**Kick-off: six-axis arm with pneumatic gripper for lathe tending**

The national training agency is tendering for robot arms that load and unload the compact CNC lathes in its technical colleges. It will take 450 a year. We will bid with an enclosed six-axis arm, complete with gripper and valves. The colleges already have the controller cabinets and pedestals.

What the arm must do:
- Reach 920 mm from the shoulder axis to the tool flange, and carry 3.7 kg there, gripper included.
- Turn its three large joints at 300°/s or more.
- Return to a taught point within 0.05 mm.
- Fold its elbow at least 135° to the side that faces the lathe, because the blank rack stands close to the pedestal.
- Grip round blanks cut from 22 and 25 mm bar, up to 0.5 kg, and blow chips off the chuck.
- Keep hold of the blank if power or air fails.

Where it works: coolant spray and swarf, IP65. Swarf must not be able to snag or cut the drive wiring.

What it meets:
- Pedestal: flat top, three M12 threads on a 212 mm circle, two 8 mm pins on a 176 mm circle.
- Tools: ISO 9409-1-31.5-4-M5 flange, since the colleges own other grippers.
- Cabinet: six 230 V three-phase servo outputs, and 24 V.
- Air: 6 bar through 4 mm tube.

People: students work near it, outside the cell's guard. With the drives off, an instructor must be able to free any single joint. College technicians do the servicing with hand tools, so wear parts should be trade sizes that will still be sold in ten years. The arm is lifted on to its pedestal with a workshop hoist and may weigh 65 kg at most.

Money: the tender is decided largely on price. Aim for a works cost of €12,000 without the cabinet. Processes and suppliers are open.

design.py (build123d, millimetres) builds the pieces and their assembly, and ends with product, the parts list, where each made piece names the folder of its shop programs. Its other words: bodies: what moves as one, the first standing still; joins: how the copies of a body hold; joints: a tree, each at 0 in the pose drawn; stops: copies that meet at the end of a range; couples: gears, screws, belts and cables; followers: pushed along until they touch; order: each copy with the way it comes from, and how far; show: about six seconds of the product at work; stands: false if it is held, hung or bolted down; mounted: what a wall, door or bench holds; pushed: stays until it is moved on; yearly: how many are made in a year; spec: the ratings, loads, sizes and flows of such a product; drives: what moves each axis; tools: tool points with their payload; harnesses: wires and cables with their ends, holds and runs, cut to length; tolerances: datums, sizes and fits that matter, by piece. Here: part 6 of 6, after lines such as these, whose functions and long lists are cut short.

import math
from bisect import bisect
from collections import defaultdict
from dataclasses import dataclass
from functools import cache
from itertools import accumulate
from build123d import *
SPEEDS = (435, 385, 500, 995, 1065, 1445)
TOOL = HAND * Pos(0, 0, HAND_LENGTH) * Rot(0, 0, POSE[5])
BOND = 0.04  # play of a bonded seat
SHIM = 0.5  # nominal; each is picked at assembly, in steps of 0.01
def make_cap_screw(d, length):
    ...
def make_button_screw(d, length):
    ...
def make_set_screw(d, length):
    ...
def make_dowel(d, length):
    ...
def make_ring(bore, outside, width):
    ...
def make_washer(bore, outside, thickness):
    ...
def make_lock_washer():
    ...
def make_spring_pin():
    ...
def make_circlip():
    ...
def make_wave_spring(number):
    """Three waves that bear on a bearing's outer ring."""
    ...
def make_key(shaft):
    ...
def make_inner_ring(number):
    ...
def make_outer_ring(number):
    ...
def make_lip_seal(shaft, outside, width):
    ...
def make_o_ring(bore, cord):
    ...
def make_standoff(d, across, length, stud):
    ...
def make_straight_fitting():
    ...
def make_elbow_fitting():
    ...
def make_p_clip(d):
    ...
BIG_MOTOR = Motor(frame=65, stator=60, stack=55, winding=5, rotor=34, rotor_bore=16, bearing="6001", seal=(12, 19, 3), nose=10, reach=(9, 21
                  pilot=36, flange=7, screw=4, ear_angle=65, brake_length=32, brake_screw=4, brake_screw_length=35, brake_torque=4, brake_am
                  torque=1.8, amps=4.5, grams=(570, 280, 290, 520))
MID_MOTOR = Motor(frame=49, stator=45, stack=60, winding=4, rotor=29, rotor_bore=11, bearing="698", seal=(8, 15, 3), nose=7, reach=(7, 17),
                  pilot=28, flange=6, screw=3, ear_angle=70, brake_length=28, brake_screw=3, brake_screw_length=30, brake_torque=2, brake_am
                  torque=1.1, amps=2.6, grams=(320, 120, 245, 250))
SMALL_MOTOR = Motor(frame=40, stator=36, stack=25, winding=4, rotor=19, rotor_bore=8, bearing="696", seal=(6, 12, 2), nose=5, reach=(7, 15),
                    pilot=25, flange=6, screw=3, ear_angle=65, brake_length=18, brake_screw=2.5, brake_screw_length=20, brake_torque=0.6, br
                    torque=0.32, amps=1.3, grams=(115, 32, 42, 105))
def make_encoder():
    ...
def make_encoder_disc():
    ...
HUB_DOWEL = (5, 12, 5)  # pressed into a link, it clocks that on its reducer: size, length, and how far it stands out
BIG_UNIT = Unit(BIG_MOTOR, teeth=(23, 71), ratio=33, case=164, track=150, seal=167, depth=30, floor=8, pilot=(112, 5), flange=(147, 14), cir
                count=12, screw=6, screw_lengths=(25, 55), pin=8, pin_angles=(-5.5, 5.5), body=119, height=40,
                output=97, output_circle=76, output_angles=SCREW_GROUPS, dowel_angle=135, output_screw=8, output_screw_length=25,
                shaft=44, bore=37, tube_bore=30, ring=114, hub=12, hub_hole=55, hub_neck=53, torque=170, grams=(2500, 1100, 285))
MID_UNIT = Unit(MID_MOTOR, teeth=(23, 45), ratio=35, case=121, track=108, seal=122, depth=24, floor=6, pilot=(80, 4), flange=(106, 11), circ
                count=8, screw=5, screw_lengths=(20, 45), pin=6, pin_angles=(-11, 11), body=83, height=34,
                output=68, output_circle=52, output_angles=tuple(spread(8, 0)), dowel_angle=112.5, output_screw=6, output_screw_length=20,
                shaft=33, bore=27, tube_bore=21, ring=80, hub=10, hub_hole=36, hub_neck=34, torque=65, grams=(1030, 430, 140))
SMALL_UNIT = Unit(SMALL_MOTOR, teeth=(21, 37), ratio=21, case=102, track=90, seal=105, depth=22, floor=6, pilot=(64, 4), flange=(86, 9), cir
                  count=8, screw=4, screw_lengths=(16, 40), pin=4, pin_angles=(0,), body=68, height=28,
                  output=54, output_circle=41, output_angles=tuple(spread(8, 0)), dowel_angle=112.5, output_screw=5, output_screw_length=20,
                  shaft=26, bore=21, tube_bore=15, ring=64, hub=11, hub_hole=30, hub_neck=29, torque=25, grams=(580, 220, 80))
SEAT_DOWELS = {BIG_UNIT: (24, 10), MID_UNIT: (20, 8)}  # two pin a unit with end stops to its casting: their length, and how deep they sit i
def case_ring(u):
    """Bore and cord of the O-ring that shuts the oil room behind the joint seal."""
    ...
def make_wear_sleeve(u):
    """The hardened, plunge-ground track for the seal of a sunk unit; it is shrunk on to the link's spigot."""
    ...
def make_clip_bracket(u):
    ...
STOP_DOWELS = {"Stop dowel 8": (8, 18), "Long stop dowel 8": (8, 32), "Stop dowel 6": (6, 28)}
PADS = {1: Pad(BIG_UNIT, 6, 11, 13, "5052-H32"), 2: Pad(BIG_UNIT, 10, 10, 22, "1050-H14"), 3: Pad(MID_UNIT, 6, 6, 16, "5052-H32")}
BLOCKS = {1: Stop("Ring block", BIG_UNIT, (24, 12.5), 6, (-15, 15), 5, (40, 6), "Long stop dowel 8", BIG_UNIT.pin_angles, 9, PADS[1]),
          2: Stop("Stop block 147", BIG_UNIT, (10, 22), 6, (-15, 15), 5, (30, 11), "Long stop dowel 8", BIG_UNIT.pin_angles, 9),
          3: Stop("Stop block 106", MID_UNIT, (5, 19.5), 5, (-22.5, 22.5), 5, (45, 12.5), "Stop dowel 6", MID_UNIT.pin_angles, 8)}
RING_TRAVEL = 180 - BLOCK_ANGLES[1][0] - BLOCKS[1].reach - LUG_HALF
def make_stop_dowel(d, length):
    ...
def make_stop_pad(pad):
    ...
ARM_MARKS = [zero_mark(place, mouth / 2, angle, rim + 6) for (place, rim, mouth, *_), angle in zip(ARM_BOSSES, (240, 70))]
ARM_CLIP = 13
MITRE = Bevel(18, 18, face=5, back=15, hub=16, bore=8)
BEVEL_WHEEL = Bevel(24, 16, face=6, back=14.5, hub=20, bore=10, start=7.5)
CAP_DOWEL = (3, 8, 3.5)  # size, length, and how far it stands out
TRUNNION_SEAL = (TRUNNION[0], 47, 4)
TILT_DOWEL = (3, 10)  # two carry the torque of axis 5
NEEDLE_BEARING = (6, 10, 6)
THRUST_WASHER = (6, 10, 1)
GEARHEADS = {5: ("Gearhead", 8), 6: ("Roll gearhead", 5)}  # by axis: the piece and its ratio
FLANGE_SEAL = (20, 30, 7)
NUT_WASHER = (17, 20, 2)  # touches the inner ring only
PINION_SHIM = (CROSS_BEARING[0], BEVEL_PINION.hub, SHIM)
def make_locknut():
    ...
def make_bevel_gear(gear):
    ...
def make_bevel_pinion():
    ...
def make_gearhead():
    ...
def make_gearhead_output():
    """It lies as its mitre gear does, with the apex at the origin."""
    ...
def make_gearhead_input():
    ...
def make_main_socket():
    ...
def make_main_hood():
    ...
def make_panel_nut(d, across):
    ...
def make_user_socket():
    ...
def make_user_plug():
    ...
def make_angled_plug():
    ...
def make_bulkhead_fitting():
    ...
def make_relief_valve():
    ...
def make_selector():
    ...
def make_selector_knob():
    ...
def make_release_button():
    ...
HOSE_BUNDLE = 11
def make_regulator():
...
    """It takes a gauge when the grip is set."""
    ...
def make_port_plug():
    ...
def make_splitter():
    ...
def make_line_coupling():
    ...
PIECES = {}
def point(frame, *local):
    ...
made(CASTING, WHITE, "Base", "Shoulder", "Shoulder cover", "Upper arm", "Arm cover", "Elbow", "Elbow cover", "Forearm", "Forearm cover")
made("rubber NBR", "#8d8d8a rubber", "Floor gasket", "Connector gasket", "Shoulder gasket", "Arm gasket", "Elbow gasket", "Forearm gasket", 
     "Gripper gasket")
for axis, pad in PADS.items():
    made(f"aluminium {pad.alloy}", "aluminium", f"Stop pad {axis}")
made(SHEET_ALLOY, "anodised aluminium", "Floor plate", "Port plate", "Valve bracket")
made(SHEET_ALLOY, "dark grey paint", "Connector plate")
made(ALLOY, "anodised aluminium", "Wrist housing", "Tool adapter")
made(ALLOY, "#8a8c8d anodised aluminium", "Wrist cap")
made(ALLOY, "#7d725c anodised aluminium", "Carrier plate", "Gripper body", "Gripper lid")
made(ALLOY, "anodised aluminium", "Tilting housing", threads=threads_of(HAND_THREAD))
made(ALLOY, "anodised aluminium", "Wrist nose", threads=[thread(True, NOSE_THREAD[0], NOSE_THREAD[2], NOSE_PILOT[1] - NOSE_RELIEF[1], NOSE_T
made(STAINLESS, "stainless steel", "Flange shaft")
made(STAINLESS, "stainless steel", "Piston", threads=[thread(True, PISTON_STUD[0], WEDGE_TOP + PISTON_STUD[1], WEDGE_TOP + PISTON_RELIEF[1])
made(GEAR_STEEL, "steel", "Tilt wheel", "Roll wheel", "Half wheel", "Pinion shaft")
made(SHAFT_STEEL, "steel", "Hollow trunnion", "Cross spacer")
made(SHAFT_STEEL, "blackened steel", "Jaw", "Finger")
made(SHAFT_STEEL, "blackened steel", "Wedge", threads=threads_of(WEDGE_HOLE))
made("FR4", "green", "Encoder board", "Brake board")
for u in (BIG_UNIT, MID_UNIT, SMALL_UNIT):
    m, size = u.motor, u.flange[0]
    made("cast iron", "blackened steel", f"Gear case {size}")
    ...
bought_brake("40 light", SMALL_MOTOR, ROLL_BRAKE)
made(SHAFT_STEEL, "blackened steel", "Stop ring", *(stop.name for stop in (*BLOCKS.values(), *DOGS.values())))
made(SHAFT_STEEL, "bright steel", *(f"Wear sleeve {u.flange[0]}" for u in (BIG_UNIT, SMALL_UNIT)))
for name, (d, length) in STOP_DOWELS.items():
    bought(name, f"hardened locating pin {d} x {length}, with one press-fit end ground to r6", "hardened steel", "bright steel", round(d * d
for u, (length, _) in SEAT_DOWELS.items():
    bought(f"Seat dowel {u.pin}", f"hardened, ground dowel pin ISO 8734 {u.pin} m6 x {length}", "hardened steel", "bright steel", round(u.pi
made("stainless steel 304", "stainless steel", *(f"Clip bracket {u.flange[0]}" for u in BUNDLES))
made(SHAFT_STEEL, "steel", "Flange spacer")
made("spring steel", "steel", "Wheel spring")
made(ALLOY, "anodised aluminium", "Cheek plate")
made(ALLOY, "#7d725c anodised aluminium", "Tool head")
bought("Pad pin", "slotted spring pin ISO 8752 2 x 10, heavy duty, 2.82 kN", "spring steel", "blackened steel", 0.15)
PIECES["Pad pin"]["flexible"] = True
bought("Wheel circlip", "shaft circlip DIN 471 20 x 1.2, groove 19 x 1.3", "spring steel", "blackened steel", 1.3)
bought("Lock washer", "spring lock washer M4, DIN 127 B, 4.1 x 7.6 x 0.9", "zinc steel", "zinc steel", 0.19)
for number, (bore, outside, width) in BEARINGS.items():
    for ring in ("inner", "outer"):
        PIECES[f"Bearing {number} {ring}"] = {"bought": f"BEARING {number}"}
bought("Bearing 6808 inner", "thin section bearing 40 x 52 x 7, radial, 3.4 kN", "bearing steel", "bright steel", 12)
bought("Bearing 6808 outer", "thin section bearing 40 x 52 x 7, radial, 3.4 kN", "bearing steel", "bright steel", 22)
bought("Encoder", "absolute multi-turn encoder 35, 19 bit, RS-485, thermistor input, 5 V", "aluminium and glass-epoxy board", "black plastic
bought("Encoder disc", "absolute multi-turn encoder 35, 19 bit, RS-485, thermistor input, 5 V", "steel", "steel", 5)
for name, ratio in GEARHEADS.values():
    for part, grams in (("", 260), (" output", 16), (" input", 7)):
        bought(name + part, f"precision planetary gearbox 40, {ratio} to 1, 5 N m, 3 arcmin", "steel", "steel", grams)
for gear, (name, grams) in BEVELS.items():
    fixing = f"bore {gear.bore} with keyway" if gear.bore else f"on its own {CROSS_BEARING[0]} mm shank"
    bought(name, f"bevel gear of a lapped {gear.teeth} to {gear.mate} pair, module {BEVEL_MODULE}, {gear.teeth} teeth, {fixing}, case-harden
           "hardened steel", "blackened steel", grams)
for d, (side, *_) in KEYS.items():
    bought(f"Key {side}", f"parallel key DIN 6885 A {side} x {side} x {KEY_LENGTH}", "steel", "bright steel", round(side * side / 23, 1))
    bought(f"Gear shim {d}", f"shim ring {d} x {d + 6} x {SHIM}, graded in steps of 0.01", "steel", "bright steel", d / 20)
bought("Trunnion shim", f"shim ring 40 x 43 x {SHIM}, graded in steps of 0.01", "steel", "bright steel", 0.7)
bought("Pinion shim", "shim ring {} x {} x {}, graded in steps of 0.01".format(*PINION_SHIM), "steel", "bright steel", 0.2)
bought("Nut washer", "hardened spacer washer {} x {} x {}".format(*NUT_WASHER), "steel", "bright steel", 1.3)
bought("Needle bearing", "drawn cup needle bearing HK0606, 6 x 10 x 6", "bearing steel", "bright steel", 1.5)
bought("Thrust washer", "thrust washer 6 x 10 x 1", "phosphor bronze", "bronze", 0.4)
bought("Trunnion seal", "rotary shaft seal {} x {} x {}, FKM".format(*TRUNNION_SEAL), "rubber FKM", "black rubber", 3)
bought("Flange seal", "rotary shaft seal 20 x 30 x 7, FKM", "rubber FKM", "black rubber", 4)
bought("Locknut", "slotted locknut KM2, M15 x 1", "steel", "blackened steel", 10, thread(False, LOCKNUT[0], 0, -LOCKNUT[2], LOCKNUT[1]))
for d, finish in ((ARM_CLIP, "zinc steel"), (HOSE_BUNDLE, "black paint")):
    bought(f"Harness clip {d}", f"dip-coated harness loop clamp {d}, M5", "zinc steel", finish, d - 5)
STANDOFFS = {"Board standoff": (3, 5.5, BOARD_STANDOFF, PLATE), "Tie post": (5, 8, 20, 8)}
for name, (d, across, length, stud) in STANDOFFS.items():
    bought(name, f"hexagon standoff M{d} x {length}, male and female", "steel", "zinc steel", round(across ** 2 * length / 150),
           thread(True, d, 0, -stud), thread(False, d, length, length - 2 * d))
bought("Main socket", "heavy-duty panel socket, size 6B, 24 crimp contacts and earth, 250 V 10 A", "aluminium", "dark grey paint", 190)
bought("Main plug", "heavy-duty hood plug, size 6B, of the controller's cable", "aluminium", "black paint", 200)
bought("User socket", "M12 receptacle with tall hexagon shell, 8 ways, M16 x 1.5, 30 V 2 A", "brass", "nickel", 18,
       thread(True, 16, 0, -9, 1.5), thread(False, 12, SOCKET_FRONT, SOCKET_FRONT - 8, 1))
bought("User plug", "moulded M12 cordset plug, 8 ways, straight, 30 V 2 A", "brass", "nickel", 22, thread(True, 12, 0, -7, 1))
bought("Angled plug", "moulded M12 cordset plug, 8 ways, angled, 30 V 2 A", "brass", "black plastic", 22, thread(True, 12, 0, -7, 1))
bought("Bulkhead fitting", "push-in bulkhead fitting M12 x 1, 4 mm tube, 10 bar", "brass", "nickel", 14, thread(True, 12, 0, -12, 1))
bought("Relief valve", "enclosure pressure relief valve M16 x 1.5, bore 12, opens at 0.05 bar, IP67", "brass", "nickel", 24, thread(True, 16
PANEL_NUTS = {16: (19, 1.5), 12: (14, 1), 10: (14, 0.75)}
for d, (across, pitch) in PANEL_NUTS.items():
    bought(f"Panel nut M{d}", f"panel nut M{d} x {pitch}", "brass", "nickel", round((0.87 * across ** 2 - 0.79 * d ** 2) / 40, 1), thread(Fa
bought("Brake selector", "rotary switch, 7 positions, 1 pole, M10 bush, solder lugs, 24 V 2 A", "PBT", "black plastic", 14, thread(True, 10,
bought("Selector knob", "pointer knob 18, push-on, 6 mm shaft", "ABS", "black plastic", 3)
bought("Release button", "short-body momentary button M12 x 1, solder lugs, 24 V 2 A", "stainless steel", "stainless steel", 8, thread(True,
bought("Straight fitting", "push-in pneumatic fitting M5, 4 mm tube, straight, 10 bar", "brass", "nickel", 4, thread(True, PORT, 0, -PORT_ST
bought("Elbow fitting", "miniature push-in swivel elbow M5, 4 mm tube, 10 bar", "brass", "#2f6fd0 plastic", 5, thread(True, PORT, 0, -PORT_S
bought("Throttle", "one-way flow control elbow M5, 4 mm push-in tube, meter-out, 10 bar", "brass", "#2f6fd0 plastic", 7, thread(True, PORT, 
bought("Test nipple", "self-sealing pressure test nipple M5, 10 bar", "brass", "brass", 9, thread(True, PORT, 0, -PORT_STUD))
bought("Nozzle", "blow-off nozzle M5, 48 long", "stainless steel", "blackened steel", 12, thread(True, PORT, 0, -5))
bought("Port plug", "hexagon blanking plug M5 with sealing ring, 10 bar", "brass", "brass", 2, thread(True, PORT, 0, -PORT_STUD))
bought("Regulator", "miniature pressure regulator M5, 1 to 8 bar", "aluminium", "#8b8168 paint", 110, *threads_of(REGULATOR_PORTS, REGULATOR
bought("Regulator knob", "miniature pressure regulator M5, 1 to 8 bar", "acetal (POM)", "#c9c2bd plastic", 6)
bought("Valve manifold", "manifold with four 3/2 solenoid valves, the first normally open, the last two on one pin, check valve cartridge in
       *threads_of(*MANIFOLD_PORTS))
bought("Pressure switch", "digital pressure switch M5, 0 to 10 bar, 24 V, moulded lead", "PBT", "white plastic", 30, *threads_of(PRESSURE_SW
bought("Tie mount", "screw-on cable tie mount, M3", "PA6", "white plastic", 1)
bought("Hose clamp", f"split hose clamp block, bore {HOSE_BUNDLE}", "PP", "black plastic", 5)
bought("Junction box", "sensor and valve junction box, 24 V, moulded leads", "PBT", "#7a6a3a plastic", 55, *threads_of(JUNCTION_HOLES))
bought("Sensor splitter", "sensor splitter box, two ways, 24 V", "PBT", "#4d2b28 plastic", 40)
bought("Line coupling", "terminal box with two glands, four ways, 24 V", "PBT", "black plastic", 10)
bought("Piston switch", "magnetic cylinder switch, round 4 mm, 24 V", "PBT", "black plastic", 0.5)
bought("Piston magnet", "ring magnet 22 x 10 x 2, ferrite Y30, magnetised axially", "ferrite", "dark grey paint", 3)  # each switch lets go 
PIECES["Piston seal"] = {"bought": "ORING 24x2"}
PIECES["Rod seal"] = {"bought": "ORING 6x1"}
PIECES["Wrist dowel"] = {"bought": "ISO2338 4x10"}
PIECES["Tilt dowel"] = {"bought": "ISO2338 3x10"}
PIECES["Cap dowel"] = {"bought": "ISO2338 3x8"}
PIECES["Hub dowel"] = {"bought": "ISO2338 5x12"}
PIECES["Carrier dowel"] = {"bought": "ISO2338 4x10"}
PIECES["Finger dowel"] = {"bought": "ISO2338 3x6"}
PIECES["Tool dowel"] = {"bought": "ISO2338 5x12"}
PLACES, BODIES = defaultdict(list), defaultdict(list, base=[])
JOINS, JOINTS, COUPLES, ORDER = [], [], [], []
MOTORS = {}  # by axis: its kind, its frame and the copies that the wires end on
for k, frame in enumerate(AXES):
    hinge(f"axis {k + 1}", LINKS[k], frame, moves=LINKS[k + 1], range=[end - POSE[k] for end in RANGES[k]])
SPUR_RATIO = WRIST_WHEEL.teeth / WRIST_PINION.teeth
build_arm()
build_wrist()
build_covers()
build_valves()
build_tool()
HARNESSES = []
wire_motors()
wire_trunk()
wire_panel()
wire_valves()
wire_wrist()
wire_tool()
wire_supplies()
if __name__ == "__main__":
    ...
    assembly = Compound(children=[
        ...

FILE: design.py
        *[at * make_stop_pad(PADS[2]) for at in PLACES["Stop pad 2"]],  # Stop pad 2
        *[at * make_stop_pad(PADS[3]) for at in PLACES["Stop pad 3"]],  # Stop pad 3
        *[at * make_spring_pin() for at in PLACES["Pad pin"]],  # Pad pin
        *[at * make_stop_dowel(*STOP_DOWELS["Stop dowel 8"]) for at in PLACES["Stop dowel 8"]],  # Stop dowel 8
        *[at * make_stop_dowel(*STOP_DOWELS["Long stop dowel 8"]) for at in PLACES["Long stop dowel 8"]],  # Long stop dowel 8
        *[at * make_stop_dowel(*STOP_DOWELS["Stop dowel 6"]) for at in PLACES["Stop dowel 6"]],  # Stop dowel 6
        *[at * make_dowel(BIG_UNIT.pin, SEAT_DOWELS[BIG_UNIT][0]) for at in PLACES["Seat dowel 8"]],  # Seat dowel 8
        *[at * make_dowel(MID_UNIT.pin, SEAT_DOWELS[MID_UNIT][0]) for at in PLACES["Seat dowel 6"]],  # Seat dowel 6
        *[at * make_wear_sleeve(BIG_UNIT) for at in PLACES["Wear sleeve 147"]],  # Wear sleeve 147
        *[at * make_wear_sleeve(SMALL_UNIT) for at in PLACES["Wear sleeve 86"]],  # Wear sleeve 86
        *[at * make_o_ring(*case_ring(BIG_UNIT)) for at in PLACES["Case ring 147"]],  # Case ring 147
        *[at * make_o_ring(*case_ring(MID_UNIT)) for at in PLACES["Case ring 106"]],  # Case ring 106
        *[at * make_o_ring(*case_ring(SMALL_UNIT)) for at in PLACES["Case ring 86"]],  # Case ring 86
        *[at * make_wave_spring(BIG_MOTOR.bearing) for at in PLACES["Wave spring 65"]],  # Wave spring 65
        *[at * make_wave_spring(MID_MOTOR.bearing) for at in PLACES["Wave spring 49"]],  # Wave spring 49
        *[at * make_wave_spring(SMALL_MOTOR.bearing) for at in PLACES["Wave spring 40"]],  # Wave spring 40
        *[at * make_clip_bracket(BIG_UNIT) for at in PLACES["Clip bracket 147"]],  # Clip bracket 147
        *[at * make_clip_bracket(MID_UNIT) for at in PLACES["Clip bracket 106"]],  # Clip bracket 106
        *[at * make_inner_ring("6001") for at in PLACES["Bearing 6001 inner"]],  # Bearing 6001 inner
        *[at * make_outer_ring("6001") for at in PLACES["Bearing 6001 outer"]],  # Bearing 6001 outer
        *[at * make_inner_ring("698") for at in PLACES["Bearing 698 inner"]],  # Bearing 698 inner
        *[at * make_outer_ring("698") for at in PLACES["Bearing 698 outer"]],  # Bearing 698 outer
        *[at * make_inner_ring("696") for at in PLACES["Bearing 696 inner"]],  # Bearing 696 inner
        *[at * make_outer_ring("696") for at in PLACES["Bearing 696 outer"]],  # Bearing 696 outer
        *[at * make_ring(*NEEDLE_BEARING) for at in PLACES["Needle bearing"]],  # Needle bearing
        *[at * make_washer(*THRUST_WASHER) for at in PLACES["Thrust washer"]],  # Thrust washer
        *[at * make_inner_ring("6801") for at in PLACES["Bearing 6801 inner"]],  # Bearing 6801 inner
        *[at * make_outer_ring("6801") for at in PLACES["Bearing 6801 outer"]],  # Bearing 6801 outer
        *[at * make_inner_ring("6900") for at in PLACES["Bearing 6900 inner"]],  # Bearing 6900 inner
        *[at * make_outer_ring("6900") for at in PLACES["Bearing 6900 outer"]],  # Bearing 6900 outer
        *[at * make_inner_ring("6803") for at in PLACES["Bearing 6803 inner"]],  # Bearing 6803 inner
        *[at * make_outer_ring("6803") for at in PLACES["Bearing 6803 outer"]],  # Bearing 6803 outer
        *[at * make_inner_ring("6808") for at in PLACES["Bearing 6808 inner"]],  # Bearing 6808 inner
        *[at * make_outer_ring("6808") for at in PLACES["Bearing 6808 outer"]],  # Bearing 6808 outer
        *[at * make_encoder() for at in PLACES["Encoder"]],  # Encoder
        *[at * make_encoder_disc() for at in PLACES["Encoder disc"]],  # Encoder disc
        *[at * make_gearhead() for at in PLACES["Gearhead"]],  # Gearhead
        *[at * make_gearhead_output() for at in PLACES["Gearhead output"]],  # Gearhead output
        *[at * make_gearhead_input() for at in PLACES["Gearhead input"]],  # Gearhead input
        *[at * make_gearhead() for at in PLACES["Roll gearhead"]],  # Roll gearhead
        *[at * make_gearhead_output() for at in PLACES["Roll gearhead output"]],  # Roll gearhead output
        *[at * make_gearhead_input() for at in PLACES["Roll gearhead input"]],  # Roll gearhead input
        *[at * make_bevel_gear(MITRE) for at in PLACES["Mitre gear"]],  # Mitre gear
        *[at * make_bevel_pinion() for at in PLACES["Bevel pinion"]],  # Bevel pinion
        *[at * make_bevel_gear(BEVEL_WHEEL) for at in PLACES["Bevel wheel"]],  # Bevel wheel
        *[at * make_key(8) for at in PLACES["Key 2"]],  # Key 2
        *[at * make_key(10) for at in PLACES["Key 3"]],  # Key 3
        *[at * make_washer(8, 14, SHIM) for at in PLACES["Gear shim 8"]],  # Gear shim 8
        *[at * make_washer(10, 16, SHIM) for at in PLACES["Gear shim 10"]],  # Gear shim 10
        *[at * make_washer(40, 43, SHIM) for at in PLACES["Trunnion shim"]],  # Trunnion shim
        *[at * make_lip_seal(*TRUNNION_SEAL) for at in PLACES["Trunnion seal"]],  # Trunnion seal
        *[at * make_lip_seal(*FLANGE_SEAL) for at in PLACES["Flange seal"]],  # Flange seal
        *[at * make_washer(*PINION_SHIM) for at in PLACES["Pinion shim"]],  # Pinion shim
        *[at * make_washer(*NUT_WASHER) for at in PLACES["Nut washer"]],  # Nut washer
        *[at * make_locknut() for at in PLACES["Locknut"]],  # Locknut
        *[at * make_circlip() for at in PLACES["Wheel circlip"]],  # Wheel circlip
        *[at * make_lock_washer() for at in PLACES["Lock washer"]],  # Lock washer
        *[at * make_p_clip(ARM_CLIP) for at in PLACES["Harness clip 13"]],  # Harness clip 13
        *[at * make_p_clip(HOSE_BUNDLE) for at in PLACES["Harness clip 11"]],  # Harness clip 11
        *[at * make_standoff(*STANDOFFS["Board standoff"]) for at in PLACES["Board standoff"]],  # Board standoff
        *[at * make_standoff(*STANDOFFS["Tie post"]) for at in PLACES["Tie post"]],  # Tie post
        *[at * make_main_socket() for at in PLACES["Main socket"]],  # Main socket
        *[at * make_main_hood() for at in PLACES["Main plug"]],  # Main plug
        *[at * make_user_socket() for at in PLACES["User socket"]],  # User socket
        *[at * make_user_plug() for at in PLACES["User plug"]],  # User plug
        *[at * make_angled_plug() for at in PLACES["Angled plug"]],  # Angled plug
        *[at * make_bulkhead_fitting() for at in PLACES["Bulkhead fitting"]],  # Bulkhead fitting
        *[at * make_relief_valve() for at in PLACES["Relief valve"]],  # Relief valve
        *[at * make_panel_nut(16, PANEL_NUTS[16][0]) for at in PLACES["Panel nut M16"]],  # Panel nut M16
        *[at * make_panel_nut(12, PANEL_NUTS[12][0]) for at in PLACES["Panel nut M12"]],  # Panel nut M12
        *[at * make_panel_nut(10, PANEL_NUTS[10][0]) for at in PLACES["Panel nut M10"]],  # Panel nut M10
        *[at * make_selector() for at in PLACES["Brake selector"]],  # Brake selector
        *[at * make_selector_knob() for at in PLACES["Selector knob"]],  # Selector knob
        *[at * make_release_button() for at in PLACES["Release button"]],  # Release button
        *[at * make_straight_fitting() for at in PLACES["Straight fitting"]],  # Straight fitting
        *[at * make_elbow_fitting() for at in PLACES["Elbow fitting"]],  # Elbow fitting
        *[at * make_throttle() for at in PLACES["Throttle"]],  # Throttle
        *[at * make_test_nipple() for at in PLACES["Test nipple"]],  # Test nipple
        *[at * make_port_plug() for at in PLACES["Port plug"]],  # Port plug
        *[at * make_nozzle() for at in PLACES["Nozzle"]],  # Nozzle
        *[at * make_regulator() for at in PLACES["Regulator"]],  # Regulator
        *[at * make_regulator_knob() for at in PLACES["Regulator knob"]],  # Regulator knob
        *[at * make_valve_manifold() for at in PLACES["Valve manifold"]],  # Valve manifold
        *[at * make_pressure_switch() for at in PLACES["Pressure switch"]],  # Pressure switch
        *[at * make_hose_clamp() for at in PLACES["Hose clamp"]],  # Hose clamp
        *[at * make_tie_mount() for at in PLACES["Tie mount"]],  # Tie mount
        *[at * make_junction_box() for at in PLACES["Junction box"]],  # Junction box
        *[at * make_splitter() for at in PLACES["Sensor splitter"]],  # Sensor splitter
        *[at * make_line_coupling() for at in PLACES["Line coupling"]],  # Line coupling
        *[at * make_dowel(*SWITCH) for at in PLACES["Piston switch"]],  # Piston switch
        *[at * make_ring(10 + BOND, 22, 2) for at in PLACES["Piston magnet"]],  # Piston magnet
        *[at * make_o_ring(*PISTON_SEAL[:2]) for at in PLACES["Piston seal"]],  # Piston seal
        *[at * make_o_ring(*ROD_SEAL[:2]) for at in PLACES["Rod seal"]],  # Rod seal
        *[at * make_dowel(4, 10) for at in PLACES["Wrist dowel"]],  # Wrist dowel
        *[at * make_dowel(*TILT_DOWEL) for at in PLACES["Tilt dowel"]],  # Tilt dowel
        *[at * make_dowel(*CAP_DOWEL[:2]) for at in PLACES["Cap dowel"]],  # Cap dowel
        *[at * make_dowel(*HUB_DOWEL[:2]) for at in PLACES["Hub dowel"]],  # Hub dowel
        *[at * make_dowel(*TOOL_DOWEL) for at in PLACES["Carrier dowel"]],  # Carrier dowel
        *[at * make_dowel(*FINGER_DOWEL) for at in PLACES["Finger dowel"]],  # Finger dowel
        *[at * make_dowel(5, 12) for at in PLACES["Tool dowel"]],  # Tool dowel
        *[at * make_cap_screw(4, 35) for at in PLACES["Cap screw M4x35"]],  # Cap screw M4x35
        *[at * make_cap_screw(2.5, 10) for at in PLACES["Cap screw M2.5x10"]],  # Cap screw M2.5x10
        *[at * make_cap_screw(4, 16) for at in PLACES["Cap screw M4x16"]],  # Cap screw M4x16
        *[at * make_cap_screw(6, 25) for at in PLACES["Cap screw M6x25"]],  # Cap screw M6x25
        *[at * make_set_screw(5, 5) for at in PLACES["Set screw M5x5"]],  # Set screw M5x5
        *[at * make_cap_screw(4, 10) for at in PLACES["Cap screw M4x10"]],  # Cap screw M4x10
        *[at * make_cap_screw(4, 8) for at in PLACES["Cap screw M4x8"]],  # Cap screw M4x8
        *[at * make_cap_screw(6, 55) for at in PLACES["Cap screw M6x55"]],  # Cap screw M6x55
        *[at * make_set_screw(6, 6) for at in PLACES["Set screw M6x6"]],  # Set screw M6x6
        *[at * make_cap_screw(8, 25) for at in PLACES["Cap screw M8x25"]],  # Cap screw M8x25
        *[at * make_cap_screw(6, 60) for at in PLACES["Cap screw M6x60"]],  # Cap screw M6x60
        *[at * make_cap_screw(6, 14) for at in PLACES["Cap screw M6x14"]],  # Cap screw M6x14
        *[at * make_cap_screw(5, 12) for at in PLACES["Cap screw M5x12"]],  # Cap screw M5x12
        *[at * make_button_screw(5, 10) for at in PLACES["Button screw M5x10"]],  # Button screw M5x10
        *[at * make_cap_screw(3, 30) for at in PLACES["Cap screw M3x30"]],  # Cap screw M3x30
        *[at * make_cap_screw(3, 12) for at in PLACES["Cap screw M3x12"]],  # Cap screw M3x12
        *[at * make_cap_screw(5, 20) for at in PLACES["Cap screw M5x20"]],  # Cap screw M5x20
        *[at * make_cap_screw(5, 45) for at in PLACES["Cap screw M5x45"]],  # Cap screw M5x45
        *[at * make_cap_screw(5, 50) for at in PLACES["Cap screw M5x50"]],  # Cap screw M5x50
        *[at * make_cap_screw(5, 30) for at in PLACES["Cap screw M5x30"]],  # Cap screw M5x30
        *[at * make_cap_screw(2.5, 20) for at in PLACES["Cap screw M2.5x20"]],  # Cap screw M2.5x20
        *[at * make_cap_screw(4, 40) for at in PLACES["Cap screw M4x40"]],  # Cap screw M4x40
        *[at * make_cap_screw(6, 20) for at in PLACES["Cap screw M6x20"]],  # Cap screw M6x20
        *[at * make_cap_screw(3, 20) for at in PLACES["Cap screw M3x20"]],  # Cap screw M3x20
        *[at * make_cap_screw(3, 40) for at in PLACES["Cap screw M3x40"]],  # Cap screw M3x40
        *[at * make_button_screw(4, 12) for at in PLACES["Button screw M4x12"]],  # Button screw M4x12
        *[at * make_cap_screw(3, 6) for at in PLACES["Cap screw M3x6"]],  # Cap screw M3x6
        *[at * make_cap_screw(4, 14) for at in PLACES["Cap screw M4x14"]],  # Cap screw M4x14
        *[at * make_cap_screw(3, 25) for at in PLACES["Cap screw M3x25"]],  # Cap screw M3x25
        *[at * make_set_screw(3, 12) for at in PLACES["Set screw M3x12"]],  # Set screw M3x12
        *[at * make_cap_screw(4, 45) for at in PLACES["Cap screw M4x45"]],  # Cap screw M4x45
    ])

EFFICIENCY = 0.85
WRIST_RATIO = GEARHEADS[5][1] * SPUR_RATIO
RATED = [round(EFFICIENCY * u.motor.torque * u.total) for u in (BIG_UNIT, BIG_UNIT, MID_UNIT, SMALL_UNIT)]
RATED += [round(0.83 * SMALL_MOTOR.torque * WRIST_RATIO, 1), 3]  # the amplifier's current limit holds axis 6 to its rating
PEAKS = (300, 350, 140, 30, 20, 6)
AIR_PRESSURE = 6
AIR_OUTLETS = {"close": (0, WAY_OUTLETS[0], HEAD[2][1] + 10), "open": (0, WAY_OUTLETS[1], HEAD[2][1] + 10), "blow 1": (*NOZZLE_AT, HEAD[2][1] + 40)}
AIR_PASSAGES = [(point(TOOL, HEAD[0][1] + 5, *HEAD_INLETS[line]), point(TOOL, *outlet)) for line, outlet in AIR_OUTLETS.items()]


def reamed_true(stop):
    """Both dowel holes of a stop are reamed in one set-up, true to each other."""
    holes = [[x, y, stop.grip / 2] for x, y in stop.spots(stop.dowels)]
    return {"general": "ISO 2768-mK", "datums": [[stop.unit.circle / 2, 0, 0], holes[0]], "features": [{"at": at, "size": "H7", "position": 0.02} for at in holes]}


product = {
    "name": "Six-axis arm with pneumatic gripper",
    "yearly": 450,
    "pieces": PIECES,
    "bodies": BODIES,
    "joins": JOINS,
    "joints": JOINTS,
    "couples": COUPLES,
    "stops": [{"joint": "grip", "at": 0, "between": ["Piston-1", "Gripper lid-1"]},
              {"joint": "grip", "at": PISTON_STROKE, "between": ["Piston-1", "Gripper body-1"]},
              {"joint": "floating stop", "at": -RING_TRAVEL, "between": ["Stop ring-1", "Stop pad 1-1"]},
              {"joint": "floating stop", "at": RING_TRAVEL, "between": ["Stop ring-1", "Stop pad 1-2"]}],
    "followers": [{"joint": "floating stop", "between": ["Stop ring-1", "Stop pad 1-3", "Stop pad 1-4"], "pushed": True}],
    "drives": [*({"joint": f"axis {k + 1}", "by": [MOTORS[k + 1]["stator"], MOTORS[k + 1]["rotor"]], "rated": RATED[k], "peak": PEAKS[k],
                  "speed": SPEEDS[k], "brake": True, **({"with": "axis 5"} if k == 5 else {})} for k in range(6)),
               {"joint": "grip", "by": ["Gripper body-1", "Piston-1"], "rated": 330, "peak": 370, "speed": 150}],  # at 6 bar
    "tools": [{"on": "Flange shaft-1", "at": point(TOOL, 0, 0, 0), "payload_kg": 3.7}],
    "harnesses": HARNESSES,
    "order": ORDER,
    "tolerances": {BLOCKS[3].name: reamed_true(BLOCKS[3])},
    "stands": False,
    "mounted": ["Base-1"],
    "show": [{"move": {"axis 1": -15, "axis 2": 62, "axis 3": -22, "axis 5": -40}, "seconds": 1.2},
             {"move": {"grip": PISTON_STROKE}, "seconds": 0.4},
             {"move": {"axis 2": 20, "axis 3": -20, "axis 5": 0}, "seconds": 0.8},
             {"move": {"axis 1": 110, "axis 2": 45, "axis 3": -45, "axis 4": 60, "axis 5": -55, "axis 6": 60}, "seconds": 1.6},
             {"move": {"grip": 0}, "seconds": 0.4},
             {"move": {f"axis {k + 1}": 0 for k in range(6)}, "seconds": 1.6}],
    "spec": {"grams": 55000,  # the arm's 53 kg, and an estimate of 2 kg for valves and tool
             "ip": 65,
             "loads": [{"in": "Gripper body-1", "bar": AIR_PRESSURE}],
             "flows": [{"of": "air", "bar": AIR_PRESSURE, "in": start, "out": stop, "bore": 1.5} for start, stop in AIR_PASSAGES]},
}
